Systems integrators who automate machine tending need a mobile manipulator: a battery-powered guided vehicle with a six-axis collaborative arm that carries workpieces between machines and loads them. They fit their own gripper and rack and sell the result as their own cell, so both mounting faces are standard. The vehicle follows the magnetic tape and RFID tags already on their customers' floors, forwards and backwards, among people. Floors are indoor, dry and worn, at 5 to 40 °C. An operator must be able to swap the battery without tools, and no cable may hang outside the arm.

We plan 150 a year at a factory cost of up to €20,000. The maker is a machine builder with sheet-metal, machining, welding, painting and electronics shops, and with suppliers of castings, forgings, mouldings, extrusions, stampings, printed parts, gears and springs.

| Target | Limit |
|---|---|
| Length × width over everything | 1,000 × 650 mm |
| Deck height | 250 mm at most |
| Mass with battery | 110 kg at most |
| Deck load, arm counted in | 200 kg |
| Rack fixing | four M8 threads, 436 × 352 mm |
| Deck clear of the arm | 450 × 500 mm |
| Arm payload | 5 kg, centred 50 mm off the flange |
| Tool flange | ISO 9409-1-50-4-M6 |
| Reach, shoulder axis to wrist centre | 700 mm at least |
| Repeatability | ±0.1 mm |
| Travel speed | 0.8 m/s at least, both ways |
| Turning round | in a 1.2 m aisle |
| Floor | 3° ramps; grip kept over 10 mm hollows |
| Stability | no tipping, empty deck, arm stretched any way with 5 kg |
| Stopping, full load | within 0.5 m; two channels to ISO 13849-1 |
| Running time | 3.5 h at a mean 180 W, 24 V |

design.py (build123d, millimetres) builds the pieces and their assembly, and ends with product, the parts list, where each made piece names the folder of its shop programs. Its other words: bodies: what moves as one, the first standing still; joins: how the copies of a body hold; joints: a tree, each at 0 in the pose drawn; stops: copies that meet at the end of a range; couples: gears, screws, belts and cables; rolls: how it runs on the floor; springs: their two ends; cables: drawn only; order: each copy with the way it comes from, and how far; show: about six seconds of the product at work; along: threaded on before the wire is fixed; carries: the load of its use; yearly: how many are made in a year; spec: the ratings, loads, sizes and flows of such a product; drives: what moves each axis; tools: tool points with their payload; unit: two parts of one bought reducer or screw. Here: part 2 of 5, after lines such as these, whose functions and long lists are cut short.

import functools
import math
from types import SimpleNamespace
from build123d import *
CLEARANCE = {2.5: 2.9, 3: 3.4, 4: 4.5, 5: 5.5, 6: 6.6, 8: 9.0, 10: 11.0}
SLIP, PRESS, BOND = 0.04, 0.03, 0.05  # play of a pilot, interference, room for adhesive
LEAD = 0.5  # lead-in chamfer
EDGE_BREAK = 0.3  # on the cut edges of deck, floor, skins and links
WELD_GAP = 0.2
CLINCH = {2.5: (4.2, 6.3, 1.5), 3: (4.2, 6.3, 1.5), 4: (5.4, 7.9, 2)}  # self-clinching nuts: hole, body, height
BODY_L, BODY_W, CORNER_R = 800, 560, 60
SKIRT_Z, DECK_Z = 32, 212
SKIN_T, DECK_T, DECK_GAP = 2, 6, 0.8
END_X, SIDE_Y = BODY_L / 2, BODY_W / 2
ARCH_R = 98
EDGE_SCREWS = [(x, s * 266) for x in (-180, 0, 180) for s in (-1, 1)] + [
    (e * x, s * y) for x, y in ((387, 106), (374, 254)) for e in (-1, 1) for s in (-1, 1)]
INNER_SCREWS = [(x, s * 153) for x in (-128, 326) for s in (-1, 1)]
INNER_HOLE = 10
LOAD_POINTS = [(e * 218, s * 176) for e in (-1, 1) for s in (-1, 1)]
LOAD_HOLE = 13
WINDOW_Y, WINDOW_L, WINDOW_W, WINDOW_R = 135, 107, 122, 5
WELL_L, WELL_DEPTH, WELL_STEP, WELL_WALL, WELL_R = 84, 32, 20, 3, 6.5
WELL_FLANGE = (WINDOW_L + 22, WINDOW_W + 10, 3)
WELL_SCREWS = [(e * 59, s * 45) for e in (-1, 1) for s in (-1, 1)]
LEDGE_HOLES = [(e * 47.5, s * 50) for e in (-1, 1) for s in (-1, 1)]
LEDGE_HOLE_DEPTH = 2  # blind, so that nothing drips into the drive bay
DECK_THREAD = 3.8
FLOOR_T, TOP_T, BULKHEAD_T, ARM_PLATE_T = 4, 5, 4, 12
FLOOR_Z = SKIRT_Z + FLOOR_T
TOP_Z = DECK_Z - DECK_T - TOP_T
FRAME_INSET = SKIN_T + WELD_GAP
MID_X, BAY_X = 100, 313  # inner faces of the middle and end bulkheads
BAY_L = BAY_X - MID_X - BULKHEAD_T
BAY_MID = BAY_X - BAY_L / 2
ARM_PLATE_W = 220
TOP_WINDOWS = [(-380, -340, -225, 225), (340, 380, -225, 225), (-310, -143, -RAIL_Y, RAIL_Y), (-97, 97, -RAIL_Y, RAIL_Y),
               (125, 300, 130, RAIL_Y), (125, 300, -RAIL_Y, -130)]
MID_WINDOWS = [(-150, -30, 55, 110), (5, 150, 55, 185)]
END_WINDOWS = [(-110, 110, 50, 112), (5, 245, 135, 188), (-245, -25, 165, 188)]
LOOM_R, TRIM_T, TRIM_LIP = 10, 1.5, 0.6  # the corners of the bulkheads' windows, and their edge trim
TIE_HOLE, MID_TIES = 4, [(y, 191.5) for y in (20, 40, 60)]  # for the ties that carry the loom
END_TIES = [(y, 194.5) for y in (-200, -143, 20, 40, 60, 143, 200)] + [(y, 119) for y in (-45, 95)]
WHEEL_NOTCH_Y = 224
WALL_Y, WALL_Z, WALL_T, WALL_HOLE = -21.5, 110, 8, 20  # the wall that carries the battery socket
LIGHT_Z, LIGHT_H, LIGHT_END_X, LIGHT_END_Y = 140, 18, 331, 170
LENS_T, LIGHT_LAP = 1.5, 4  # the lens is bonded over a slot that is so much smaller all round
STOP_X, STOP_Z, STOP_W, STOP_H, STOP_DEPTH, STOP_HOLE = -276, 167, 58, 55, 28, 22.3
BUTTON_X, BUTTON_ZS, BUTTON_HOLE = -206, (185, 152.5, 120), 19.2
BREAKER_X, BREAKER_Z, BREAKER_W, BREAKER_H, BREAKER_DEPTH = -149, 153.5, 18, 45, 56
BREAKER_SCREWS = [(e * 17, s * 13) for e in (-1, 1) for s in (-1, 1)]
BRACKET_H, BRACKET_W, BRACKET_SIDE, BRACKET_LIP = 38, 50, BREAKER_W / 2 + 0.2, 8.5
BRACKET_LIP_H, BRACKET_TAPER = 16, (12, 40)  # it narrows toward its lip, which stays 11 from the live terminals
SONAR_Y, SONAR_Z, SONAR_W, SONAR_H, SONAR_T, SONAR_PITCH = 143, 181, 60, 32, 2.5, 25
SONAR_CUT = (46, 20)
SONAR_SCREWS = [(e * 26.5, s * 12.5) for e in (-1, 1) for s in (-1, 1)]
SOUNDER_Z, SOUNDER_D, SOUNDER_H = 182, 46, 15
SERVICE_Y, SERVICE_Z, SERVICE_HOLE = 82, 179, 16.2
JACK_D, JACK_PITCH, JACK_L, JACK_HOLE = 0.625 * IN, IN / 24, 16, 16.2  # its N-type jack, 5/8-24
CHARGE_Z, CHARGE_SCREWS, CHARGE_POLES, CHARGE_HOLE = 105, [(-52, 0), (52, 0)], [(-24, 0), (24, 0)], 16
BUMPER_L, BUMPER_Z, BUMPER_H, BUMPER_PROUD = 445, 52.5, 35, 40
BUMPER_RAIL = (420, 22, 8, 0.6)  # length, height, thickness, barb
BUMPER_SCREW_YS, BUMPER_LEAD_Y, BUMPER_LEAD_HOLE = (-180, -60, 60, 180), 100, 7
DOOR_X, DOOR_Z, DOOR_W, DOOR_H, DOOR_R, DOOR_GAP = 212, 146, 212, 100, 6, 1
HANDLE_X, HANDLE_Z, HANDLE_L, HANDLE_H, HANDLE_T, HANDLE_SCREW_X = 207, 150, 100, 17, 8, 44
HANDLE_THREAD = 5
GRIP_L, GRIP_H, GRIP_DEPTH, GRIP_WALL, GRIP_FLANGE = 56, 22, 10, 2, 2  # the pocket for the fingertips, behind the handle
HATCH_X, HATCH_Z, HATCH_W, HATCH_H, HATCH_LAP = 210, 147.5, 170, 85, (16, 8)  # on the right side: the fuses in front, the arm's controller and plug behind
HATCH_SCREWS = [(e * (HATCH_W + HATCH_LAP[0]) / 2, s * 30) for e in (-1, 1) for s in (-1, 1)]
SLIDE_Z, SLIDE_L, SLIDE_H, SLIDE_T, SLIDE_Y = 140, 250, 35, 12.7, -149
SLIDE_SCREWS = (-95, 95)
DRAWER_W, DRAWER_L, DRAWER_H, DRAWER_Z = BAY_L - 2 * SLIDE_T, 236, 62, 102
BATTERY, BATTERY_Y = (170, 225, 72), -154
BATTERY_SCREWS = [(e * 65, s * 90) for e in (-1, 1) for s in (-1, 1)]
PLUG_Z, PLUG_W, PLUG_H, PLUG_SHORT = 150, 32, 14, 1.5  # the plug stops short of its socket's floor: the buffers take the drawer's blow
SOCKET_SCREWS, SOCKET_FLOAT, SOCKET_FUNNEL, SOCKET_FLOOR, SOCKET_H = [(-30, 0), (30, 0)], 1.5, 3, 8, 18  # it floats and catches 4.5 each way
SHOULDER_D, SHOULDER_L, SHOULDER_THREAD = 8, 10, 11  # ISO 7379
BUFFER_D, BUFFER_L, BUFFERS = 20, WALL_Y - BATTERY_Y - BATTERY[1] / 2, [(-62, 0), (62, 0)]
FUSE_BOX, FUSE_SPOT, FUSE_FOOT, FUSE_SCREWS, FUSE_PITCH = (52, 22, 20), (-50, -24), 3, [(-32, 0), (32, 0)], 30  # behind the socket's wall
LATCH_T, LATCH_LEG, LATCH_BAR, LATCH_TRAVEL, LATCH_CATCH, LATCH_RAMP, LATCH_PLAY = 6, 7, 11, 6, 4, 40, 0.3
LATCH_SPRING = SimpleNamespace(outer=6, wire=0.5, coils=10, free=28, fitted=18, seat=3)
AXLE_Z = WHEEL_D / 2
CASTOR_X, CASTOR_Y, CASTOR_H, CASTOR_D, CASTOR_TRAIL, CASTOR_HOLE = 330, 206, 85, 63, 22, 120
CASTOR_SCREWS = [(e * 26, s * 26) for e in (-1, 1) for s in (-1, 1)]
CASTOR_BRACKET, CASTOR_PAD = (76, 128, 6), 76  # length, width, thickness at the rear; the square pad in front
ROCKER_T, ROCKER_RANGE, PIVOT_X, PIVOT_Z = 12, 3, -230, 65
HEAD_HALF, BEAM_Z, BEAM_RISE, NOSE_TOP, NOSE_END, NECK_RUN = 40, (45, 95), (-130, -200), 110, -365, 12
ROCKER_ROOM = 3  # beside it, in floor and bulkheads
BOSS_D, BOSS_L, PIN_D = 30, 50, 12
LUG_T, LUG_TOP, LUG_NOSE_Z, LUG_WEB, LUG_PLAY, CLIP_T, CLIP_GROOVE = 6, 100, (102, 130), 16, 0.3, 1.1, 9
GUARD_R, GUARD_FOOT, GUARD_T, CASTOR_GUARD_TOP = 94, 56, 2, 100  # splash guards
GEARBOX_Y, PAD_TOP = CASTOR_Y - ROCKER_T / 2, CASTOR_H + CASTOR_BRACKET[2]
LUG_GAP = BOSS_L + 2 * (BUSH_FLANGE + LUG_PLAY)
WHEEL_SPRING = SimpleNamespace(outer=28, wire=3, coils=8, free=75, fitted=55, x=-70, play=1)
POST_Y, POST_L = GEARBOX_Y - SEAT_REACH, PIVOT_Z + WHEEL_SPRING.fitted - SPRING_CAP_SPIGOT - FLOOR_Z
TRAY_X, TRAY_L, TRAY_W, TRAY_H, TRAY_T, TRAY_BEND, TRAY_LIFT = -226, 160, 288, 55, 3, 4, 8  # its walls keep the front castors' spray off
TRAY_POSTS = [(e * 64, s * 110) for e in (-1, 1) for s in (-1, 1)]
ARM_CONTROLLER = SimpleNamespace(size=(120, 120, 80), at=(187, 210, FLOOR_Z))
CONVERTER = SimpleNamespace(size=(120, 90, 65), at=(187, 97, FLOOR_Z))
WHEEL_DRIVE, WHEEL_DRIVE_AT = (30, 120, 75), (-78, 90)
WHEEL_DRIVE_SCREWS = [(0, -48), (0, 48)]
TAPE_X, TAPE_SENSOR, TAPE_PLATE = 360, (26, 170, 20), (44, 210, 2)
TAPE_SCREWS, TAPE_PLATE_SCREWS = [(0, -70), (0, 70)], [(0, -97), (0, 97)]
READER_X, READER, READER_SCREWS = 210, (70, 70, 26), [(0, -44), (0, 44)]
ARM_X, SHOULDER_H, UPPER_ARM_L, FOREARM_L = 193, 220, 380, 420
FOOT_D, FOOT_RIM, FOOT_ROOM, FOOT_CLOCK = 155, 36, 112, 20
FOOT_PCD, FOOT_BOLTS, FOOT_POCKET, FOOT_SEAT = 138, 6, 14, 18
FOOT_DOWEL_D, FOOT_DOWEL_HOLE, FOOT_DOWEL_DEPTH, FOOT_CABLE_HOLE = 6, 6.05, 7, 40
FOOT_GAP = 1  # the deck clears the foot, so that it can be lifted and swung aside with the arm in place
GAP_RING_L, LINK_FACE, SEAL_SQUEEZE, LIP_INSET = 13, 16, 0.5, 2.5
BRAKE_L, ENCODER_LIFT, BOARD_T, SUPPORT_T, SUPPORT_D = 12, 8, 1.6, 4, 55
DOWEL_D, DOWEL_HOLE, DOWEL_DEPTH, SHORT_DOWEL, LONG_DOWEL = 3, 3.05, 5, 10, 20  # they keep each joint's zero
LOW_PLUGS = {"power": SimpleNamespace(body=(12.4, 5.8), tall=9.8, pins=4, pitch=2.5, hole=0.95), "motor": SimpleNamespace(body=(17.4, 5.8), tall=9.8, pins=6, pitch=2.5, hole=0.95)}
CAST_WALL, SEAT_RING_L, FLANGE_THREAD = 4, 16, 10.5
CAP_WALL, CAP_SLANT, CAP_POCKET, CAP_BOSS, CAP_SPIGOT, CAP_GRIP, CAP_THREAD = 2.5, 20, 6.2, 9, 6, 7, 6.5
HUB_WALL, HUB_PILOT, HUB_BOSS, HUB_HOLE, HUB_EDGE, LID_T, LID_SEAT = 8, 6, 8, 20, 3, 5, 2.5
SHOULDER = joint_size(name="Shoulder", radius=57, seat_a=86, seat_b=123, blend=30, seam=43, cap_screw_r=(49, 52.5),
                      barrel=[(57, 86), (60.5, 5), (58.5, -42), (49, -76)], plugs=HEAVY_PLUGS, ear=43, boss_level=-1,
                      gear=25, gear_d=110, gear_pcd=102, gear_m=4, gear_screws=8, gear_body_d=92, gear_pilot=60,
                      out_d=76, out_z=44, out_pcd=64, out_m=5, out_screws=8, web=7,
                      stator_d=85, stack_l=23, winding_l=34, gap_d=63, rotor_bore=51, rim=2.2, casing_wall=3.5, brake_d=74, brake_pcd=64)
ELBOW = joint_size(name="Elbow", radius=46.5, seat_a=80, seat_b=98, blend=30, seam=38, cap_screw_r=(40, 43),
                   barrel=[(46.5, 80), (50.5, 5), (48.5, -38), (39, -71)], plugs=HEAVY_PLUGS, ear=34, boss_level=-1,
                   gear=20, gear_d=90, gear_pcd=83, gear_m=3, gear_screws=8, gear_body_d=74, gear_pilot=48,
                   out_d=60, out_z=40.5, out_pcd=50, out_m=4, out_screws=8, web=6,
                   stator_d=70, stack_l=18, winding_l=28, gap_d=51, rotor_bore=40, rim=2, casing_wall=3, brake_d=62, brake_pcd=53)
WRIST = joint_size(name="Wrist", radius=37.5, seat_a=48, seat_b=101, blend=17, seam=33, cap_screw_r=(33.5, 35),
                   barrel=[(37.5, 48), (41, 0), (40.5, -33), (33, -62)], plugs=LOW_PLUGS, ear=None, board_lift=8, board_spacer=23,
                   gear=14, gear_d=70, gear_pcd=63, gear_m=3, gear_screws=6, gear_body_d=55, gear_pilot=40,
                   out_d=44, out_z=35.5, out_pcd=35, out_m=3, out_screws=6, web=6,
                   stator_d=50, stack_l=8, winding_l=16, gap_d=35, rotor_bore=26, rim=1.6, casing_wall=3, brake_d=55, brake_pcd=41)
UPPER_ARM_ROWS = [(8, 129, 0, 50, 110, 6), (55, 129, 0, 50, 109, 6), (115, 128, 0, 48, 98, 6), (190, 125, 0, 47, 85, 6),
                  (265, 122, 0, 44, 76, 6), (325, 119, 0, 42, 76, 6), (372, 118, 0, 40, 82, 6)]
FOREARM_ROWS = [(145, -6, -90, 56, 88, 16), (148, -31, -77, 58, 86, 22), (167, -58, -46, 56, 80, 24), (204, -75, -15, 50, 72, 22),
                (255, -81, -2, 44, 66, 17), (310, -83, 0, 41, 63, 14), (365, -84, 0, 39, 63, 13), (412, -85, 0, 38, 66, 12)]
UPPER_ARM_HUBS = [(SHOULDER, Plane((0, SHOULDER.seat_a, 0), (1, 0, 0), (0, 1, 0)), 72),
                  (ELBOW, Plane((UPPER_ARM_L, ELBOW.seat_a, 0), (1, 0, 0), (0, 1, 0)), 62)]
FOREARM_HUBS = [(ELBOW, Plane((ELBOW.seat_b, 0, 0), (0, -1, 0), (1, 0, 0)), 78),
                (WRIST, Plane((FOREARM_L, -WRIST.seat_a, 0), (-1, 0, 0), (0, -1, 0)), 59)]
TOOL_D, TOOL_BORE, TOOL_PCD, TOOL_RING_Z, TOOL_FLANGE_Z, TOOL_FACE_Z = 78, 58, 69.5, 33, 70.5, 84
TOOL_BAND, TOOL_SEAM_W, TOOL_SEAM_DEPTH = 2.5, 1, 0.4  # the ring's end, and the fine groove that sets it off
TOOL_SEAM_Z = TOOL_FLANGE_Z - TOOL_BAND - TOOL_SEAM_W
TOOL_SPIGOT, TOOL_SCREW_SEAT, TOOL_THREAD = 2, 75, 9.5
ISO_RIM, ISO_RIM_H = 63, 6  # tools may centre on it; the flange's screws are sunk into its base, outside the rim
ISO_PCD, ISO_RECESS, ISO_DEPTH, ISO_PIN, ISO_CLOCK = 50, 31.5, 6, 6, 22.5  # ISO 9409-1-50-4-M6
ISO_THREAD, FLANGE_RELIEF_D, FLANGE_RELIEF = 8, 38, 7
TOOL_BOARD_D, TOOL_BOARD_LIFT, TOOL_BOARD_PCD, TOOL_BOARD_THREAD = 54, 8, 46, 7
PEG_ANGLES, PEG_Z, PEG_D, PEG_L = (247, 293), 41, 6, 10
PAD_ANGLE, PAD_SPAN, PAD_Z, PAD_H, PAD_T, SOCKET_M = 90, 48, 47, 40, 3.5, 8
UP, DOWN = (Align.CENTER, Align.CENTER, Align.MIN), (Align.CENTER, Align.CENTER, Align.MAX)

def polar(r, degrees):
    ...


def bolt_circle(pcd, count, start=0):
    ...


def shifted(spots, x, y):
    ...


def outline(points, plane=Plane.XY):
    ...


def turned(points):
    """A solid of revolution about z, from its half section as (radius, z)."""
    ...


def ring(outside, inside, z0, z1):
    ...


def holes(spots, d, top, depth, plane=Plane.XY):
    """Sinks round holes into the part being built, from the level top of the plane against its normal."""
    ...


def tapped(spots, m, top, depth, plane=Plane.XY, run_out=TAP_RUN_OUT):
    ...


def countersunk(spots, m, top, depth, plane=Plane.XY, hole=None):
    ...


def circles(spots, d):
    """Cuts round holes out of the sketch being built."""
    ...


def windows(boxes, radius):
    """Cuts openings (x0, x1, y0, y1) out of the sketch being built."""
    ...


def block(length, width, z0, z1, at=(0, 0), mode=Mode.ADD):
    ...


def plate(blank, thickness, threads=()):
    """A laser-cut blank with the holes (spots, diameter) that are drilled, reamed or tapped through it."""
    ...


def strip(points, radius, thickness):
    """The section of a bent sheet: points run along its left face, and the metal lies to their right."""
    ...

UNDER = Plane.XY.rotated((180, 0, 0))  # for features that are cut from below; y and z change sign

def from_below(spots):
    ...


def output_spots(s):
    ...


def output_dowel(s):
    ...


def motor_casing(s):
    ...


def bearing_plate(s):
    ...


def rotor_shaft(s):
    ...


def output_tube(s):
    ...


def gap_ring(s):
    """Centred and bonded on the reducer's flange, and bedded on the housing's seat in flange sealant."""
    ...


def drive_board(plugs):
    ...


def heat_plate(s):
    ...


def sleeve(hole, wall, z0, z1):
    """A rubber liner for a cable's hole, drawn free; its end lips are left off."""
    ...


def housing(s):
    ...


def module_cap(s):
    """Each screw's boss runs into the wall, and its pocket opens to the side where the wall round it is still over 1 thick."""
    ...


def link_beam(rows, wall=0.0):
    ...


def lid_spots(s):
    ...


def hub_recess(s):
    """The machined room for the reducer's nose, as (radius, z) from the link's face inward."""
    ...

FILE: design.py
def link_outside(rows, hubs):
    with BuildPart() as body:
        add(link_beam(rows))
        for s, seat, end in hubs:
            holes([(0, 0)], 2 * s.hub_r - 2 * HUB_EDGE, end + 60, 60, seat)
            add(seat.location * turned([(0, LINK_FACE), (s.hub_r, LINK_FACE), (s.hub_r, end - 3 * HUB_EDGE), (s.hub_r - HUB_EDGE, end), (0, end)]))
    return body.part


def link_core(rows, hubs, stock=0.0):
    """The room in a link: the beam's hollow, and the room behind each hub's lid; stock stays on the webs."""
    with BuildPart() as core:
        add(link_beam(rows, CAST_WALL))
        for s, seat, end in hubs:
            web = s.out_z + s.web
            holes([(0, 0)], 2 * s.hub_r - 2, web - 4, 60, seat)
            holes([(0, 0)], 2 * s.hub_r + 2, end + 60, 60 + CAST_WALL, seat)
            room, face = s.hub_r - HUB_WALL, (s.out_pcd + 2 * s.out_m) / 2 + 1
            floor = [(0, web + stock), (face, web + stock), (face, web + 2)] if not stock else [(0, web + 2)]
            holes([(0, 0)], 2 * room, web + 3, 60, seat)
            add(seat.location * turned([*floor, (face + 0.5, web + 2), (room, web - 3), (room, end + 30 * bool(stock)), (0, end + 30 * bool(stock))]))
            holes(lid_spots(s), HUB_BOSS, end + 4, end + 8 - web, seat)
    return core.part


def link(rows, hubs):
    with BuildPart() as part:
        add(link_outside(rows, hubs))
        add(link_core(rows, hubs), mode=Mode.SUBTRACT)
        for s, seat, end in hubs:
            web = s.out_z + s.web
            add(seat.location * turned([(0, LINK_FACE), *hub_recess(s), (0, s.out_z)]), mode=Mode.SUBTRACT)
            holes([(0, 0)], HUB_HOLE, web, s.web, seat)
            holes(output_spots(s), CLEARANCE[s.out_m], web, s.web, seat)
            holes(output_dowel(s), DOWEL_D, web, s.web, seat)
            tapped(lid_spots(s), 3, end, CAP_THREAD + 0.5, seat)
    return part.part


def make_upper_arm():
    return link(UPPER_ARM_ROWS, UPPER_ARM_HUBS)


def make_forearm():
    return link(FOREARM_ROWS, FOREARM_HUBS)


def hub_lid(s):
    r, room = s.hub_r - HUB_EDGE - 1.5, s.hub_r - HUB_WALL
    with BuildPart() as lid:
        Cylinder(r, LID_T, align=UP)
        fillet(lid.edges().group_by(Axis.Z)[-1], 2)
        holes([(0, 0)], 2 * room - 14, 2, 2)
        with BuildSketch():
            Circle(room - 0.8)
            Circle(room - 2.8, mode=Mode.SUBTRACT)
            circles(lid_spots(s), HUB_BOSS + 3)
        extrude(amount=-2)
        holes(lid_spots(s), CLEARANCE[3], LID_T, LID_T)
        with BuildSketch(Plane.XY.offset(LID_SEAT)):
            with PolarLocations(s.lid_screw_r + 4, 2, 90):
                SlotCenterToCenter(8, CAP_POCKET)
        extrude(amount=LID_T, mode=Mode.SUBTRACT)
    return lid.part


# ---- Foot, standing on the deck at z = 0
FOOT_J1 = SHOULDER_H - SHOULDER.seat_b  # height of J1's seat
FOOT_SPOTS = bolt_circle(FOOT_PCD, FOOT_BOLTS, FOOT_CLOCK)
FOOT_DOWELS, DOWEL_L = bolt_circle(FOOT_PCD, 2, FOOT_CLOCK + 30), DECK_T + 2 * FOOT_DOWEL_DEPTH


def foot_section():
    """Outside, upper recess and lower room of the foot, each from its open end."""
    s, top = SHOULDER, FOOT_J1 - LINK_FACE
    web = FOOT_J1 - s.out_z - s.web
    outside = [(s.hub_r, top), (s.hub_r + 1, top - 4), (FOOT_D / 2, FOOT_RIM), (FOOT_D / 2, 1), (FOOT_D / 2 - 1, 0)]
    recess = [(r, FOOT_J1 - z) for r, z in hub_recess(s)]
    recess += [(HUB_HOLE, FOOT_J1 - s.out_z), (HUB_HOLE, web)]
    room = [(FOOT_ROOM / 2, 0), (FOOT_ROOM / 2, web - 10), (FOOT_ROOM / 2 - 10, web), (HUB_HOLE, web)]
    return outside, recess, room


def make_foot():
    outside, recess, room = foot_section()
    with BuildPart() as foot:
        add(turned(recess + room[-2::-1] + outside[::-1]))
        with BuildSketch(Plane.XY.offset(FOOT_SEAT)):
            with PolarLocations(FOOT_PCD / 2 + 10, FOOT_BOLTS, FOOT_CLOCK):
                SlotCenterToCenter(20, FOOT_POCKET)
        extrude(amount=FOOT_J1, mode=Mode.SUBTRACT)
        holes(FOOT_SPOTS, CLEARANCE[8], FOOT_SEAT, FOOT_SEAT)
        holes(output_spots(SHOULDER), CLEARANCE[SHOULDER.out_m], FOOT_J1 - SHOULDER.out_z, SHOULDER.web)
        holes(from_below(output_dowel(SHOULDER)), DOWEL_D, FOOT_J1 - SHOULDER.out_z, SHOULDER.web)
        holes(FOOT_DOWELS, FOOT_DOWEL_D, FOOT_DOWEL_DEPTH + 1.5, FOOT_DOWEL_DEPTH + 1.5)
    return foot.part


# ---- Tool end
TOOL_SPOTS, TOOL_DOWEL, TOOL_BOARD_SPOTS = bolt_circle(TOOL_PCD, 4, 45), [polar(TOOL_PCD / 2, 180)], bolt_circle(TOOL_BOARD_PCD, 2, ISO_CLOCK - 45)
ISO_SPOTS, ISO_PIN_SPOT = bolt_circle(ISO_PCD, 4, ISO_CLOCK), polar(ISO_PCD / 2, ISO_CLOCK + 45)


def radial_plane(angle, z):
    """On the tool ring's outside, facing out."""
    return Plane((*polar(TOOL_D / 2, angle), z), (0, 0, 1), (*polar(1, angle), 0))


def tool_hub_section():
    """Outside from the reducer's side, and inside likewise."""
    spigot, neck, top = (TOOL_BORE - SLIP) / 2, TOOL_RING_Z + TOOL_SPIGOT, WRIST.out_z + WRIST.web
    outside = [(WRIST.hub_r, LINK_FACE), (TOOL_D / 2, LINK_FACE + 8), (TOOL_D / 2, TOOL_RING_Z), (spigot, TOOL_RING_Z), (spigot, neck), (spigot - (top - neck), top)]
    return outside, hub_recess(WRIST) + [(HUB_HOLE / 2, WRIST.out_z), (HUB_HOLE / 2, top)]


def make_tool_hub():
    outside, inside = tool_hub_section()
    top = outside[-1][1]
    with BuildPart() as hub:
        add(turned(outside + inside[::-1]))
        holes(output_spots(WRIST), CLEARANCE[WRIST.out_m], top, WRIST.web)
        holes(output_dowel(WRIST), DOWEL_D, top, WRIST.web)
        tapped(TOOL_SPOTS, 3, TOOL_RING_Z, TOOL_THREAD)
        holes(TOOL_DOWEL, DOWEL_HOLE, TOOL_RING_Z, DOWEL_DEPTH + 1.5)
    return hub.part


def tool_ring_section():
    r, bore = TOOL_D / 2, TOOL_BORE / 2
    outside = [(r - LEAD, TOOL_RING_Z), (r, TOOL_RING_Z + LEAD), (r, TOOL_FLANGE_Z - LEAD), (r - LEAD, TOOL_FLANGE_Z)]
    inside = [(bore + LEAD, TOOL_RING_Z), (bore, TOOL_RING_Z + LEAD), (bore, TOOL_FLANGE_Z - LEAD), (bore + LEAD, TOOL_FLANGE_Z)]
    return outside, inside


def make_tool_ring():
    outside, inside = tool_ring_section()
    wall = (TOOL_D - TOOL_BORE) / 2
    with BuildPart() as part:
        add(turned(outside + inside[::-1]))
        add(ring(TOOL_D + 2, TOOL_D - 2 * TOOL_SEAM_DEPTH, TOOL_SEAM_Z, TOOL_SEAM_Z + TOOL_SEAM_W), mode=Mode.SUBTRACT)
        holes(TOOL_SPOTS, CLEARANCE[3], TOOL_FLANGE_Z, TOOL_FLANGE_Z - TOOL_RING_Z)
        holes(TOOL_DOWEL, DOWEL_D, TOOL_FLANGE_Z, DOWEL_DEPTH + 1.5)
        holes(from_below(TOOL_DOWEL), DOWEL_D, -TOOL_RING_Z, DOWEL_DEPTH + 1.5, UNDER)
        for angle in PEG_ANGLES:
            holes([(0, 0)], 5, 0, wall + 1, radial_plane(angle, PEG_Z))
        holes([(0, 0)], SOCKET_M, 0, wall + 1, radial_plane(PAD_ANGLE, PAD_Z))
    return part.part


def tool_flange_section():
    """Outside and recess, each from the tool's face."""
    r, spigot, back = TOOL_D / 2, (TOOL_BORE - SLIP) / 2, TOOL_FLANGE_Z - TOOL_SPIGOT
    rim, base = ISO_RIM / 2, TOOL_FACE_Z - ISO_RIM_H
    outside = [(rim - LEAD, TOOL_FACE_Z), (rim, TOOL_FACE_Z - LEAD), (rim, base), (r - LEAD, base), (r, base - LEAD),
               (r, TOOL_FLANGE_Z), (spigot, TOOL_FLANGE_Z), (spigot, back + LEAD), (spigot - LEAD, back)]
    recess = [(ISO_RECESS / 2 + LEAD, TOOL_FACE_Z), (ISO_RECESS / 2, TOOL_FACE_Z - LEAD), (ISO_RECESS / 2, TOOL_FACE_Z - ISO_DEPTH)]
    return outside, recess


def make_tool_flange():
    outside, recess = tool_flange_section()
    length = TOOL_FACE_Z - outside[-1][1]
    with BuildPart() as flange:
        add(turned([*recess, (0, recess[-1][1]), (0, outside[-1][1]), *outside[::-1]]))
        holes([(0, 0)], FLANGE_RELIEF_D, outside[-1][1] + FLANGE_RELIEF, FLANGE_RELIEF)
        tapped(ISO_SPOTS, 6, TOOL_FACE_Z, ISO_THREAD)
        holes([ISO_PIN_SPOT], ISO_PIN, TOOL_FACE_Z, ISO_THREAD)
        holes([ISO_PIN_SPOT], ISO_PIN - 0.3, TOOL_FACE_Z, ISO_THREAD + 1)
        holes(TOOL_SPOTS, CLEARANCE[3], TOOL_FACE_Z, length)
        holes(TOOL_SPOTS, 6, TOOL_FACE_Z, TOOL_FACE_Z - TOOL_SCREW_SEAT)
        holes(from_below(TOOL_DOWEL), DOWEL_HOLE, -TOOL_FLANGE_Z, DOWEL_DEPTH + 1.5, UNDER)
        tapped(from_below(TOOL_BOARD_SPOTS), 3, -outside[-1][1], TOOL_BOARD_THREAD, UNDER)
    return flange.part


def tool_board_blank():
    with BuildSketch() as blank:
        Circle(TOOL_BOARD_D / 2)
    return blank.sketch


def make_tool_board():
    """It hangs under the tool flange, with its plugs toward the wrist."""
    return plate(tool_board_blank(), BOARD_T, [(from_below(TOOL_BOARD_SPOTS), 3.2)])


def make_socket_pad():
    with BuildPart() as pad:
        with BuildSketch(Plane.XZ.rotated((0, 0, PAD_ANGLE - PAD_SPAN / 2))):
            with Locations((TOOL_D / 2 + 0.1 + PAD_T / 2, PAD_Z)):
                RectangleRounded(PAD_T, PAD_H, 1)
        revolve(axis=Axis.Z, revolution_arc=PAD_SPAN)
        holes([(0, 0)], SOCKET_M + 0.5, 5, 7, radial_plane(PAD_ANGLE, PAD_Z))
        holes([(0, 0)], 12, 5, 3, radial_plane(PAD_ANGLE, PAD_Z))
    return pad.part


def make_tool_socket():
    return turned([(0, -11), (SOCKET_M / 2, -11), (SOCKET_M / 2, 2), (5.5, 2), (5.5, 4), (3, 4), (3, 0), (0, 0)])


def make_guiding_button():
    with BuildPart() as part:
        add(turned([(0, -10), (2.5, -10), (2.5, 0), (PEG_D / 2, 0), (PEG_D / 2, PEG_L), (0, PEG_L)]))
        fillet(part.edges().group_by(Axis.Z)[-1], 1.5)
    return part.part


# ---- The shoulder module's own pieces
def make_shoulder_housing():
    return housing(SHOULDER)


def make_shoulder_cap():
    return module_cap(SHOULDER)


def make_shoulder_hub_lid():
    return hub_lid(SHOULDER)


def make_shoulder_gap_ring():
    return gap_ring(SHOULDER)


def make_shoulder_heat_plate():
    return heat_plate(SHOULDER)


def make_shoulder_motor_casing():
    return motor_casing(SHOULDER)


def make_shoulder_bearing_plate():
    return bearing_plate(SHOULDER)


def make_shoulder_rotor_shaft():
    return rotor_shaft(SHOULDER)


def make_shoulder_output_tube():
    return output_tube(SHOULDER)


# ---- The elbow module's own pieces
def make_elbow_housing():
    return housing(ELBOW)


def make_elbow_cap():
    return module_cap(ELBOW)


def make_elbow_hub_lid():
    return hub_lid(ELBOW)


def make_elbow_gap_ring():
    return gap_ring(ELBOW)


def make_elbow_heat_plate():
    return heat_plate(ELBOW)


def make_elbow_motor_casing():
    return motor_casing(ELBOW)


def make_elbow_bearing_plate():
    return bearing_plate(ELBOW)


def make_elbow_rotor_shaft():
    return rotor_shaft(ELBOW)


def make_elbow_output_tube():
    return output_tube(ELBOW)


# ---- The wrist module's own pieces
def make_wrist_housing():
    return housing(WRIST)


def make_wrist_cap():
    return module_cap(WRIST)


def make_wrist_hub_lid():
    return hub_lid(WRIST)


def make_wrist_gap_ring():
    return gap_ring(WRIST)


def make_wrist_drive_board():
    return drive_board(LOW_PLUGS)


def make_wrist_motor_casing():
    return motor_casing(WRIST)


def make_wrist_bearing_plate():
    return bearing_plate(WRIST)


def make_wrist_rotor_shaft():
    return rotor_shaft(WRIST)


def make_wrist_output_tube():
    return output_tube(WRIST)


# ---- Frame: flat pieces lie on their own xy
def corners(x, y):
    return [(e * x, s * y) for e in (-1, 1) for s in (-1, 1)]


def inner_outline(inset):
    RectangleRounded(BODY_L - 2 * inset, BODY_W - 2 * inset, CORNER_R - inset)


CASTORS = corners(CASTOR_X, CASTOR_Y)
SPRING_POSTS = [(WHEEL_SPRING.x, s * POST_Y) for s in (-1, 1)]
WHEEL_DRIVES = [(WHEEL_DRIVE_AT[0], s * WHEEL_DRIVE_AT[1]) for s in (-1, 1)]
ARM_BOLTS, ARM_DOWELS = shifted(FOOT_SPOTS, ARM_X, 0), shifted(FOOT_DOWELS, ARM_X, 0)
TAPE_FIXINGS = [spot for e in (-1, 1) for spot in shifted(TAPE_PLATE_SCREWS, e * TAPE_X, 0)]
WHEEL_DRIVE_FIXINGS = [spot for at in WHEEL_DRIVES for spot in shifted(WHEEL_DRIVE_SCREWS, *at)]
FLOOR_THREADS = [(shifted(TRAY_POSTS, TRAY_X, 0) + TAPE_FIXINGS + shifted(READER_SCREWS, READER_X, 0), 4)]
TOP_THREADS = [(EDGE_SCREWS, 4)]
ROCKER_SLOT = ROCKER_T + 2 * ROCKER_ROOM


def unit_spots(size):
    return corners(size[0] / 2 - 12, size[1] / 2 - 10)


BAY_FIXINGS = [spot for unit in (ARM_CONTROLLER, CONVERTER) for spot in shifted(unit_spots(unit.size), *unit.at[:2])]


def floor_blank():
    """The rockers go in from below, through its slots."""
    with BuildSketch() as blank:
        inner_outline(FRAME_INSET)
        circles(CASTORS, CASTOR_HOLE)
        circles(WHEEL_DRIVE_FIXINGS + BAY_FIXINGS, CLEARANCE[4])
        circles(SPRING_POSTS, CLEARANCE[8])
        for s in (-1, 1):
            for x0, x1, y0, y1 in ((-ARCH_R, ARCH_R, WHEEL_NOTCH_Y, SIDE_Y + 10), (-CASTOR_X, 0, CASTOR_Y - ROCKER_SLOT / 2, CASTOR_Y + ROCKER_SLOT / 2),
                                   (-ARCH_R, HEAD_HALF + 8, CASTOR_Y - ROCKER_SLOT / 2, WHEEL_NOTCH_Y + 10),
                                   (PIVOT_X - BOSS_D / 2 - 2, PIVOT_X + BOSS_D / 2 + 2, CASTOR_Y - LUG_GAP / 2, CASTOR_Y + LUG_GAP / 2)):
                windows([(x0, x1, *sorted((s * y0, s * y1)))], 3)
        for x, (length, width, _) in ((-TAPE_X, TAPE_SENSOR), (TAPE_X, TAPE_SENSOR), (READER_X, READER)):
            windows([(x - length / 2 - 2, x + length / 2 + 2, -width / 2 - 2, width / 2 + 2)], 3)
    return blank.sketch


def make_floor():
    return plate(floor_blank(), FLOOR_T, FLOOR_THREADS)


def top_frame_blank():
    with BuildSketch() as blank:
        inner_outline(FRAME_INSET)
        windows(TOP_WINDOWS, 4)
        circles(INNER_SCREWS, CLEARANCE[8])
        with Locations((BAY_MID, 0)):
            Rectangle(BAY_L + 0.1, ARM_PLATE_W + 0.1, mode=Mode.SUBTRACT)
    return blank.sketch


def make_top_frame():
    return plate(top_frame_blank(), TOP_T, TOP_THREADS)


def arm_plate_blank():
    with BuildSketch() as blank:
        with Locations((BAY_MID - ARM_X, 0)):
            RectangleRounded(BAY_L, ARM_PLATE_W, 2)
        circles([(0, 0)], FOOT_CABLE_HOLE)
    return blank.sketch


def make_arm_plate():
    with BuildPart() as part:
        add(plate(arm_plate_blank(), ARM_PLATE_T, [(FOOT_SPOTS, 8)]))
        holes(FOOT_DOWELS, FOOT_DOWEL_HOLE, ARM_PLATE_T, FOOT_DOWEL_DEPTH + 1.5)
    return part.part


def arm_pad_blank():
    with BuildSketch() as blank:
        Circle(FOOT_D / 2)
        circles([(0, 0)], FOOT_CABLE_HOLE + 4)
        circles(FOOT_SPOTS, CLEARANCE[8])
        circles(FOOT_DOWELS, FOOT_DOWEL_D + 1)
    return blank.sketch


def make_arm_pad():
    """Lifts the foot to the deck's level."""
    return plate(arm_pad_blank(), DECK_T)


def window_trim(box):
    """Lines a bulkhead's window, with a lip on each face; a strip drawn as a closed frame."""
    x0, x1, y0, y1 = box
    with BuildPart() as trim:
        for lip, z, length in ((TRIM_LIP, -TRIM_T, TRIM_T), (0, 0, BULKHEAD_T), (TRIM_LIP, BULKHEAD_T, TRIM_T)):
            with BuildSketch(Plane.XY.offset(z)):
                with Locations(((x0 + x1) / 2, (y0 + y1) / 2)):
                    for grow, mode in ((lip, Mode.ADD), (-TRIM_T, Mode.SUBTRACT)):
                        RectangleRounded(x1 - x0 + 2 * grow, y1 - y0 + 2 * grow, LOOM_R + grow, mode=mode)
            extrude(amount=length)
    return trim.part


SLIDE_THREADS = [([(SLIDE_Y + y, SLIDE_Z) for y in SLIDE_SCREWS], 4)]
BULKHEAD_Y = SIDE_Y - FRAME_INSET - 0.3


def rocker_stop(top, x):
    """The level that a rocker's upper edge reaches over x at the end of its swing."""
    swing = math.radians(ROCKER_RANGE)
    return PIVOT_Z + (top - PIVOT_Z) / math.cos(swing) + abs(x - PIVOT_X) * math.tan(swing)


def rocker_slots(width, top):
    """Cuts the rockers' ways out of the bulkhead being drawn."""
    with Locations(*[(s * CASTOR_Y, top / 2) for s in (-1, 1)]):
        Rectangle(width, top, mode=Mode.SUBTRACT)


def middle_bulkhead_blank():
    with BuildSketch() as blank:
        with Locations((0, (FLOOR_Z + TOP_Z) / 2)):
            Rectangle(2 * BULKHEAD_Y, TOP_Z - FLOOR_Z)
        windows(MID_WINDOWS, LOOM_R)
        circles(MID_TIES, TIE_HOLE)
    return blank.sketch


def make_middle_bulkhead():
    return plate(middle_bulkhead_blank(), BULKHEAD_T, SLIDE_THREADS)


def pivot_bulkhead_blank():
    """Its slots stop the drive wheels' way up."""
    with BuildSketch() as blank:
        add(middle_bulkhead_blank())
        rocker_slots(ROCKER_SLOT, rocker_stop(BEAM_Z[1], -MID_X))
    return blank.sketch


def make_pivot_bulkhead():
    return plate(pivot_bulkhead_blank(), BULKHEAD_T)


def end_bulkhead_blank():
    y = CASTOR_Y - CASTOR_BRACKET[1] / 2
    half = [(y - WELD_GAP, FLOOR_Z), (y - WELD_GAP, PAD_TOP), (BULKHEAD_Y, PAD_TOP), (BULKHEAD_Y, TOP_Z)]
    with BuildSketch() as blank:
        Polygon(*half, *[(-u, v) for u, v in half[::-1]], align=None)
        windows(END_WINDOWS, LOOM_R)
        circles(END_TIES, TIE_HOLE)
    return blank.sketch


def make_end_bulkhead():
    return plate(end_bulkhead_blank(), BULKHEAD_T, SLIDE_THREADS)


def front_bulkhead_blank():
    """Its slots stop the front castors' way up."""
    edge = -BAY_X - BULKHEAD_T
    with BuildSketch() as blank:
        add(end_bulkhead_blank())
        rocker_slots(CASTOR_PAD + 2 * ROCKER_ROOM, rocker_stop(PAD_TOP, edge) + ROCKER_ROOM)
        rocker_slots(ROCKER_SLOT, rocker_stop(NOSE_TOP, edge))
    return blank.sketch


def make_front_bulkhead():
    return plate(front_bulkhead_blank(), BULKHEAD_T)


WALL_THREADS = [(shifted(SOCKET_SCREWS + BUFFERS, 0, PLUG_Z), 6), (shifted(FUSE_SCREWS, FUSE_SPOT[0], PLUG_Z + FUSE_SPOT[1]), 4)]


def socket_wall_blank():
    with BuildSketch() as blank:
        with Locations((0, (WALL_Z + DECK_Z - DECK_T - ARM_PLATE_T) / 2)):
            Rectangle(BAY_L, DECK_Z - DECK_T - ARM_PLATE_T - WALL_Z)
        circles([(0, PLUG_Z)], WALL_HOLE)
    return blank.sketch


def make_socket_wall():
    return plate(socket_wall_blank(), WALL_T, WALL_THREADS)


CASTOR_GUARD_X = CASTOR_X - CASTOR_HOLE / 2 - 6

CASTOR_GUARD_W = BULKHEAD_Y - CASTOR_Y + CASTOR_BRACKET[1] / 2


def castor_guard_blank():
    with BuildSketch() as blank:
        Rectangle(CASTOR_GUARD_W, CASTOR_GUARD_TOP - FLOOR_Z, align=(Align.CENTER, Align.MIN))
        fillet(blank.vertices().group_by(Axis.Y)[-1], 4)
    return blank.sketch


def make_castor_guard():
    """Stands on the floor ahead of a rear castor."""
    return plate(castor_guard_blank(), GUARD_T)


def make_castor_bracket():
    length, width, t = CASTOR_BRACKET
    y, leg = width / 2 - t, FLOOR_Z - CASTOR_H
    with BuildPart() as bracket:
        extrude(Plane.YZ * strip([(y, leg), (y, 0), (-y, 0), (-y, leg)], t, t), length / 2, dir=(1, 0, 0), both=True)
        holes(CASTOR_SCREWS, 6, t, t)
    return bracket.part


def pivot_lug_blank():
    """A beam from bulkhead to bulkhead, drawn about the pivot: it stands on the floor, and its nose reaches over the front castor."""
    back, front, throat = (x - PIVOT_X for x in (-MID_X - BULKHEAD_T, -BAY_X, CASTOR_PAD / 2 - CASTOR_X + 8))
    foot, top, chin, crown = (z - PIVOT_Z for z in (FLOOR_Z, LUG_TOP, *LUG_NOSE_Z))
    with BuildSketch() as blank:
        Polygon((-BOSS_D, foot), (back, foot), (back, top), (0, top), (front / 2, crown), (front, crown), (front, chin), (throat, chin), align=None)
        fillet([v for v in blank.vertices() if front + 1 < v.X < back - 1 and v.Y > 0], 6)
        windows([(BOSS_D, back - LUG_WEB, foot + LUG_WEB, top - LUG_WEB)], 8)
    return blank.sketch


def make_pivot_lug():
    return plate(pivot_lug_blank(), LUG_T, [([(0, 0)], PIN_D)])


# ---- Skin: both halves are drawn round the -x end; the rear one is turned about z
SLOT_X, SLOT_Y, SLOT_H = LIGHT_END_X + LIGHT_LAP, LIGHT_END_Y + LIGHT_LAP, LIGHT_H - 2 * LIGHT_LAP


def arch_opening():
    with Locations((0, AXLE_Z)):
        Circle(ARCH_R)
    with Locations((0, AXLE_Z / 2)):
        Rectangle(2 * ARCH_R, AXLE_Z)


def skin_openings(front):
    """What is cut out of the end (seen as y, z), the -y side and the +y side (as x, z)."""
    with BuildSketch() as end:
        with Locations((-SONAR_Y, SONAR_Z), (SONAR_Y, SONAR_Z)):
            RectangleRounded(*SONAR_CUT, 3)
        rounds = [(0, SOUNDER_Z, STOP_HOLE if front else JACK_HOLE), (BUMPER_LEAD_Y, BUMPER_Z, BUMPER_LEAD_HOLE), *((y, BUMPER_Z, CLINCH[4][0]) for y in BUMPER_SCREW_YS),
                  *((y, z, CLINCH[2.5][0]) for s in (-1, 1) for y, z in shifted(SONAR_SCREWS, s * SONAR_Y, SONAR_Z))]
        charger = [(0, CHARGE_Z, CHARGE_HOLE), *((y, z, CLEARANCE[4]) for y, z in shifted(CHARGE_SCREWS, 0, CHARGE_Z))]
        for y, z, d in rounds + ([(SERVICE_Y, SERVICE_Z, SERVICE_HOLE)] if front else charger):
            with Locations((y, z)):
                Circle(d / 2)
    with BuildSketch() as right:
        arch_opening()
        with Locations((-HATCH_X, HATCH_Z)):
            RectangleRounded(HATCH_W, HATCH_H, DOOR_R)
            with Locations(*HATCH_SCREWS):
                Circle(CLINCH[4][0] / 2)
    with BuildSketch() as left:
        arch_opening()
        if front:
            with Locations((STOP_X, STOP_Z)):
                RectangleRounded(STOP_W, STOP_H, 6)
            with Locations(*[(BUTTON_X, z) for z in BUTTON_ZS]):
                Circle(BUTTON_HOLE / 2)
            with Locations((BREAKER_X, BREAKER_Z)):
                Rectangle(BREAKER_W + 0.6, BREAKER_H + 0.6)
                with Locations(*BREAKER_SCREWS):
                    Circle(CLEARANCE[3] / 2)
        else:
            with Locations((-DOOR_X, DOOR_Z)):
                RectangleRounded(DOOR_W, DOOR_H, DOOR_R)
    return (end.sketch, left.sketch, right.sketch) if front else (end.sketch, right.sketch, left.sketch)


def open_edges(half):
    """The cut edges of a skin that a hand meets: rim, skirt, arches and the large openings in its sides."""
    rims = half.faces().filter_by(Plane.XY).group_by(Axis.Z)
    sides = half.faces().filter_by(Plane.XZ).sort_by(SortBy.AREA)[-4:]
    edges = [edge for face in rims[0] + rims[-1] for edge in face.edges() if edge.length > 2 * SKIN_T]
    for side in sides:
        edges += [edge for edge in side.outer_wire().edges() if -ARCH_R - 1 < edge.center().X < -1]
        edges += [edge for wire in side.inner_wires() if wire.bounding_box().size.X > BREAKER_H for edge in wire.edges()]
    return edges


def skin(front):
    end, minus, plus = skin_openings(front)
    x, y = END_X - SKIN_T, SIDE_Y - SKIN_T
    with BuildPart() as half:
        extrude(Plane.XY.offset(SKIRT_Z) * strip([(0, y), (-x, y), (-x, -y), (0, -y)], CORNER_R - SKIN_T, SKIN_T), DECK_Z - SKIRT_Z, dir=(0, 0, 1))
        extrude(Plane.YZ.offset(-END_X) * end, SKIN_T, dir=(1, 0, 0), mode=Mode.SUBTRACT)
        extrude(Plane.XZ.offset(SIDE_Y) * minus, SKIN_T, dir=(0, 1, 0), mode=Mode.SUBTRACT)
        extrude(Plane.XZ.offset(-SIDE_Y) * plus, SKIN_T, dir=(0, -1, 0), mode=Mode.SUBTRACT)
        for s in (-1, 1):
            block(END_X - SLOT_X, SIDE_Y - SLOT_Y, LIGHT_Z - SLOT_H / 2, LIGHT_Z + SLOT_H / 2, (-(END_X + SLOT_X) / 2, s * (SIDE_Y + SLOT_Y) / 2), Mode.SUBTRACT)
        chamfer(open_edges(half.part), EDGE_BREAK)
    return half.part


def make_front_skin():
    return skin(True)


def make_rear_skin():
    return skin(False)


def service_cover_blank():
    with BuildSketch() as blank:
        RectangleRounded(HATCH_W + 2 * HATCH_LAP[0], HATCH_H + 2 * HATCH_LAP[1], DOOR_R)
        circles(HATCH_SCREWS, CLEARANCE[4])
    return blank.sketch


def make_service_cover():
    return plate(service_cover_blank(), SKIN_T)


def corner_band(proud, thickness, short, height):
    """A band round the corner at -x, -y whose inside stands proud of the skin, and which stops short of the lens' ends."""
    x, y = END_X + proud, SIDE_Y + proud
    with BuildPart() as band:
        section = strip([(-x, -LIGHT_END_Y - short), (-x, -y), (-LIGHT_END_X - short, -y)], CORNER_R + proud, thickness)
        extrude(section, height / 2, dir=(0, 0, 1), both=True)
    return band.part


def make_corner_lens():
    return corner_band(BOND, LENS_T, 0, LIGHT_H)


def make_corner_light():
    return corner_band(-4, 4, LIGHT_LAP + 3, SLOT_H - 1)


RECESS_W, RECESS_H = STOP_W + 2, STOP_H + 2  # inside
BRACKET_NUTS = [spot for spot in BREAKER_SCREWS if spot[0] > 0]


def make_stop_recess():
    """Its back lies on z = 0, and its four walls rise to the skin."""
    t, top = SKIN_T, STOP_DEPTH
    with BuildPart() as recess:
        for plane, span, width in ((Plane.XZ, RECESS_W, RECESS_H), (Plane.YZ, RECESS_H, RECESS_W)):
            section = strip([(-span / 2, top), (-span / 2, t), (span / 2, t), (span / 2, top)], t, t)
            extrude(plane * section, width / 2 - t, dir=plane.z_dir, both=True)
        holes([(0, 0)], STOP_HOLE, t, t)
    return recess.part


def make_breaker_bracket():
    """One of two; its foot lies on z = 0, behind the skin, and its lip hooks behind the breaker."""
    t, side = SKIN_T, BRACKET_SIDE
    with BuildPart() as bracket:
        section = strip([(BRACKET_W / 2, 0), (side, 0), (side, BREAKER_DEPTH), (side - BRACKET_LIP, BREAKER_DEPTH)], t, t)
        extrude(Plane.XZ * section, BRACKET_H / 2, dir=(0, 1, 0), both=True)
        half = [(BRACKET_H / 2, 0), (BRACKET_H / 2, BRACKET_TAPER[0]), (BRACKET_LIP_H / 2, BRACKET_TAPER[1]), (BRACKET_LIP_H / 2, BREAKER_DEPTH + t)]
        extrude(outline(half + [(-y, z) for y, z in half[::-1]], Plane.YZ), BRACKET_W, both=True, mode=Mode.INTERSECT)
        holes(BRACKET_NUTS, CLINCH[3][0], t, t)
    return bracket.part


# ---- Deck
def deck_blank():
    with BuildSketch() as blank:
        inner_outline(SKIN_T + DECK_GAP)
        with Locations((0, WINDOW_Y)):
            RectangleRounded(WINDOW_L, WINDOW_W, WINDOW_R, mode=Mode.SUBTRACT)
        circles([(ARM_X, 0)], FOOT_D + 2 * FOOT_GAP)
    return blank.sketch


def make_deck():
    with BuildPart() as deck:
        extrude(deck_blank(), DECK_T)
        countersunk(EDGE_SCREWS, 4, DECK_T, DECK_T)
        countersunk(INNER_SCREWS, 8, DECK_T, DECK_T, hole=INNER_HOLE)
        holes(LOAD_POINTS, LOAD_HOLE, DECK_T, DECK_T)
        tapped(from_below(shifted(WELL_SCREWS, 0, WINDOW_Y)), 3, 0, DECK_THREAD, UNDER, run_out=2)
    return deck.part


def make_load_insert():
    return turned([(4, -8), (8, -8), (8, 0), (LOAD_HOLE / 2, 0), (LOAD_HOLE / 2, 3), (4, 3)])


def well_pockets():
    """The well's two levels as (length, width, place along x, depth)."""
    return [(WELL_L, WINDOW_W - 4, 0, WELL_STEP), (WELL_L / 2 + 8, WINDOW_W - 4, WELL_L / 4 - 4, WELL_DEPTH)]


def make_window_tray():
    length, width, t = WELL_FLANGE
    with BuildPart() as tray:
        with BuildSketch():
            RectangleRounded(length, width, 4)
        extrude(amount=-t)
        with BuildSketch():
            RectangleRounded(WELL_L + 2 * WELL_WALL, WINDOW_W - 4 + 2 * WELL_WALL, WELL_R + WELL_WALL)
        extrude(amount=-WELL_DEPTH - WELL_WALL)
        for pocket_l, pocket_w, x, depth in well_pockets():
            with BuildSketch():
                with Locations((x, 0)):
                    RectangleRounded(pocket_l, pocket_w, WELL_R)
            extrude(amount=-depth, mode=Mode.SUBTRACT)
        holes(WELL_SCREWS, CLEARANCE[3], 0, t)
        holes(LEDGE_HOLES, 2.5, 0, LEDGE_HOLE_DEPTH)
    return tray.part


# ---- Bumpers: x points away from the skin, z along it
def bumper_rail_section():
    _, height, t, barb = BUMPER_RAIL
    half = [(0, height / 2 - barb), (t - 4, height / 2 - barb), (t - 4, height / 2), (t - 2, height / 2), (t, height / 2 - 1.5)]
    return [(x, -y) for x, y in half] + half[::-1]


BUMPER_FACE = Plane.YZ  # the rail's face; its x is across the rail, its y along it


def make_bumper_rail():
    length, _, t, _ = BUMPER_RAIL
    with BuildPart() as rail:
        extrude(outline(bumper_rail_section()), length / 2, both=True)
        countersunk([(0, y) for y in BUMPER_SCREW_YS], 4, t, t, BUMPER_FACE)
        holes([(0, BUMPER_LEAD_Y)], BUMPER_LEAD_HOLE, t, t, BUMPER_FACE)
    return rail.part


def make_bumper_grommet():
    """Lines the lead's way through skin and rail."""
    return sleeve(BUMPER_LEAD_HOLE, 1.25, -SKIN_T - 1, BUMPER_RAIL[2] - 0.5)


def make_safety_edge():
    h = BUMPER_H / 2
    with BuildPart() as edge:
        with BuildSketch():
            with BuildLine():
                Polyline((14, h), (0, h), (0, -h), (14, -h))
                Spline((14, -h), (29, -h + 7), (BUMPER_PROUD, 2), tangents=((1, 0), (0, 1)))
                Spline((BUMPER_PROUD, 2), (31, h - 5), (14, h), tangents=((0, 1), (-1, 0)))
            make_face()
        extrude(amount=BUMPER_L / 2, both=True)
        extrude(outline(bumper_rail_section()), BUMPER_RAIL[0] / 2 + 0.5, both=True, mode=Mode.SUBTRACT)
    return edge.part


# ---- Battery drawer
def drawer_side_spots():
    return [(SLIDE_Y + y / 2 - DRAWER_Y, SLIDE_Z - DRAWER_Z) for y in SLIDE_SCREWS]


DRAWER_Y = -SIDE_Y + SKIN_T + DRAWER_L / 2
DRAWER_BATTERY_SCREWS = shifted(BATTERY_SCREWS, 0, BATTERY_Y - DRAWER_Y)
HANDLE_SCREWS = [(-HANDLE_SCREW_X, 4), (HANDLE_SCREW_X, 4)]
GRIP_AT = (0, -0.5 - GRIP_H / 2)  # from the handle's middle, as are the latch's places
PAWL_XS = [e * (GRIP_L / 2 + GRIP_WALL + LATCH_PLAY + LATCH_LEG / 2) for e in (-1, 1)]
PAWL_TIP = DOOR_Z - DOOR_H / 2 - LATCH_CATCH - HANDLE_Z
LATCH_W, LATCH_REST = 2 * PAWL_XS[1] + LATCH_LEG, GRIP_AT[1] + GRIP_H / 2 - LATCH_TRAVEL
LATCH_TOP, LATCH_ROOM = LATCH_REST + LATCH_BAR, LATCH_T + 2 * LATCH_PLAY
SPRING_FOOT = LATCH_TOP - LATCH_SPRING.seat


def pawl_notches():
    """In the front edge of the drawer's floor; they guide the pawls and take their load."""
    with BuildSketch() as notches:
        with Locations(*[(HANDLE_X - BAY_MID + x, -DRAWER_L / 2) for x in PAWL_XS]):
            Rectangle(LATCH_LEG + 2, 2 * LATCH_ROOM)
    return notches.sketch


def make_drawer():
    t, x = SKIN_T, DRAWER_W / 2 - SKIN_T
    with BuildPart() as drawer:
        extrude(Plane.XZ * strip([(-x, DRAWER_H), (-x, t), (x, t), (x, DRAWER_H)], t, t), DRAWER_L / 2, dir=(0, 1, 0), both=True)
        holes(DRAWER_BATTERY_SCREWS, CLEARANCE[5], t, t)
        extrude(pawl_notches(), t, mode=Mode.SUBTRACT)
        holes(drawer_side_spots(), CLEARANCE[4], DRAWER_W / 2, DRAWER_W, Plane.YZ)
    return drawer.part


def door_blank():
    with BuildSketch() as blank:
        RectangleRounded(DOOR_W - 2 * DOOR_GAP, DOOR_H - 2 * DOOR_GAP, DOOR_R - DOOR_GAP)
        circles(shifted(HANDLE_SCREWS, HANDLE_X - DOOR_X, HANDLE_Z - DOOR_Z), CLEARANCE[3])
        with Locations(*shifted([GRIP_AT], HANDLE_X - DOOR_X, HANDLE_Z - DOOR_Z)):
            RectangleRounded(GRIP_L, GRIP_H, 3, mode=Mode.SUBTRACT)
    return blank.sketch


def make_door():
    return plate(door_blank(), SKIN_T)


def handle_section():
    """As (y, z); the fingers go up behind its lip."""
    h = HANDLE_H / 2
    return [(-h, HANDLE_T), (-h, HANDLE_T - 2), (-0.5, HANDLE_T - 2), (-0.5, 0), (h, 0), (h, HANDLE_T)]


def make_handle():
    with BuildPart() as handle:
        extrude(outline(handle_section(), Plane.YZ), HANDLE_L / 2, both=True)
        tapped(from_below(HANDLE_SCREWS), 3, 0, HANDLE_THREAD, UNDER, run_out=2)
    return handle.part


def make_finger_pocket():
    """Closes the door's opening from behind, under the handle's screws, and houses the latch; z = 0 is the door's outside."""
    sill, roof, spring_top = GRIP_AT[1] - GRIP_H / 2 - GRIP_WALL, LATCH_TOP + LATCH_TRAVEL, SPRING_FOOT + LATCH_SPRING.fitted
    chamber, channel, back = LATCH_W + 2 * LATCH_PLAY, LATCH_SPRING.outer + 2 * LATCH_PLAY, -SKIN_T - LATCH_ROOM
    with BuildPart() as pocket:
        with BuildSketch(Plane.XY.offset(-SKIN_T)):
            with Locations((0, (sill + spring_top + GRIP_WALL) / 2)):
                RectangleRounded(HANDLE_L, spring_top + GRIP_WALL - sill, 4)
            circles(HANDLE_SCREWS, CLEARANCE[3])
        extrude(amount=-GRIP_FLANGE)
        for width, top in ((chamber, roof + GRIP_WALL), (channel, spring_top + GRIP_WALL)):
            block(width + 2 * GRIP_WALL, top - sill, -GRIP_DEPTH - GRIP_WALL, -SKIN_T, (0, (sill + top) / 2))
        legs = [(x, LATCH_LEG + 2 * LATCH_PLAY, sill, roof) for x in PAWL_XS]
        for x, width, y0, y1 in [(0, chamber, LATCH_REST, roof), (0, channel, roof, spring_top), *legs]:
            block(width, y1 - y0, back, -SKIN_T, (x, (y0 + y1) / 2), Mode.SUBTRACT)
        block(GRIP_L, GRIP_H, -GRIP_DEPTH, -SKIN_T, GRIP_AT, Mode.SUBTRACT)
    return pocket.part


def latch_bolt_blank():
    outer, inner, seat = LATCH_W / 2, LATCH_W / 2 - LATCH_LEG, LATCH_SPRING.outer / 2 + LATCH_PLAY
    half = [(inner, LATCH_REST), (inner, PAWL_TIP), (outer, PAWL_TIP), (outer, LATCH_TOP), (seat, LATCH_TOP), (seat, SPRING_FOOT)]
    return outline(half + [(-x, y) for x, y in half[::-1]])


def make_latch_bolt():
    """Its face at z = LATCH_T lies on the door, and catches."""
    rise = LATCH_T * math.tan(math.radians(LATCH_RAMP))
    with BuildPart() as bolt:
        extrude(latch_bolt_blank(), LATCH_T)
        extrude(outline([(PAWL_TIP, 0), (PAWL_TIP + rise, 0), (PAWL_TIP, LATCH_T)], Plane.YZ), LATCH_W, both=True, mode=Mode.SUBTRACT)
    return bolt.part


def make_latch_spring():
    return ring(LATCH_SPRING.outer, LATCH_SPRING.outer - 2 * LATCH_SPRING.wire, 0, LATCH_SPRING.fitted)


def make_slide_cabinet_rail():
    h = SLIDE_H / 2
    half = [(0, h), (11, h), (11, 13), (9.8, 13), (9.8, h - 1.2), (1.2, h - 1.2)]
    with BuildPart() as rail:
        extrude(outline([(x, -z) for x, z in half] + half[::-1], Plane.XZ), SLIDE_L / 2, both=True)
        holes([(y, 0) for y in SLIDE_SCREWS], CLEARANCE[4], 1.2, 1.2, Plane.YZ)
    return rail.part


def make_slide_drawer_rail():
    half = [(4, SLIDE_H / 2 - 1.25), (9.75, SLIDE_H / 2 - 1.25), (9.75, 12), (SLIDE_T, 12)]
    with BuildPart() as rail:
        extrude(outline([(x, -z) for x, z in half] + half[::-1], Plane.XZ), SLIDE_L / 2, both=True)
        holes([(y / 2, 0) for y in SLIDE_SCREWS], 4, SLIDE_T, SLIDE_T - 4, Plane.YZ)
    return rail.part


def make_battery():
    length, width, height = BATTERY
    reach, level = BUFFER_L - SOCKET_FLOOR - PLUG_SHORT, PLUG_Z - DRAWER_Z - SKIN_T
    with BuildPart() as battery:
        Box(length, width, height, align=UP)
        fillet(battery.edges().filter_by(Axis.Y), 5)
        block(PLUG_W, reach, level - PLUG_H / 2, level + PLUG_H / 2, (0, (width + reach) / 2))
        chamfer(battery.faces().sort_by(Axis.Y)[-1].edges(), 1)
        holes(BATTERY_SCREWS, 5, 8, 8)
    return battery.part


def make_battery_socket():
    with BuildPart() as socket:
        block(76, 26, 0, SHOULDER_L - 0.2)
        block(43, 26, 0, SOCKET_H)
        block(PLUG_W + 1, PLUG_H + 1, SOCKET_FLOOR, SOCKET_H, mode=Mode.SUBTRACT)
        chamfer(socket.faces().sort_by(Axis.Z)[-1].inner_wires()[0].edges(), SOCKET_FUNNEL)
        holes(SOCKET_SCREWS, SHOULDER_D + 2 * SOCKET_FLOAT, SHOULDER_L, SHOULDER_L)
    return socket.part


def make_battery_fuse():
    """Holder, fuse and cover as one."""
    length, width, height = FUSE_BOX
    with BuildPart() as holder:
        block(length, width, 0, height)
        fillet(holder.edges().group_by(Axis.Z)[-1], 2)
        block(2 * FUSE_SCREWS[1][0] + 12, width, 0, FUSE_FOOT)
        holes(FUSE_SCREWS, CLEARANCE[4], FUSE_FOOT, FUSE_FOOT)
    return holder.part


def make_shoulder_screw():
    r, top = SHOULDER_D / 2, SHOULDER_L + 5.5
    with BuildPart() as part:
        add(turned([(0, -SHOULDER_THREAD), (3, -SHOULDER_THREAD), (3, -2.6), (2.3, -2.6), (2.3, 0), (r, 0), (r, SHOULDER_L), (6.5, SHOULDER_L), (6.5, top), (0, top)]))
        add(hexagon(4, top - 3.3, top), mode=Mode.SUBTRACT)
    return part.part
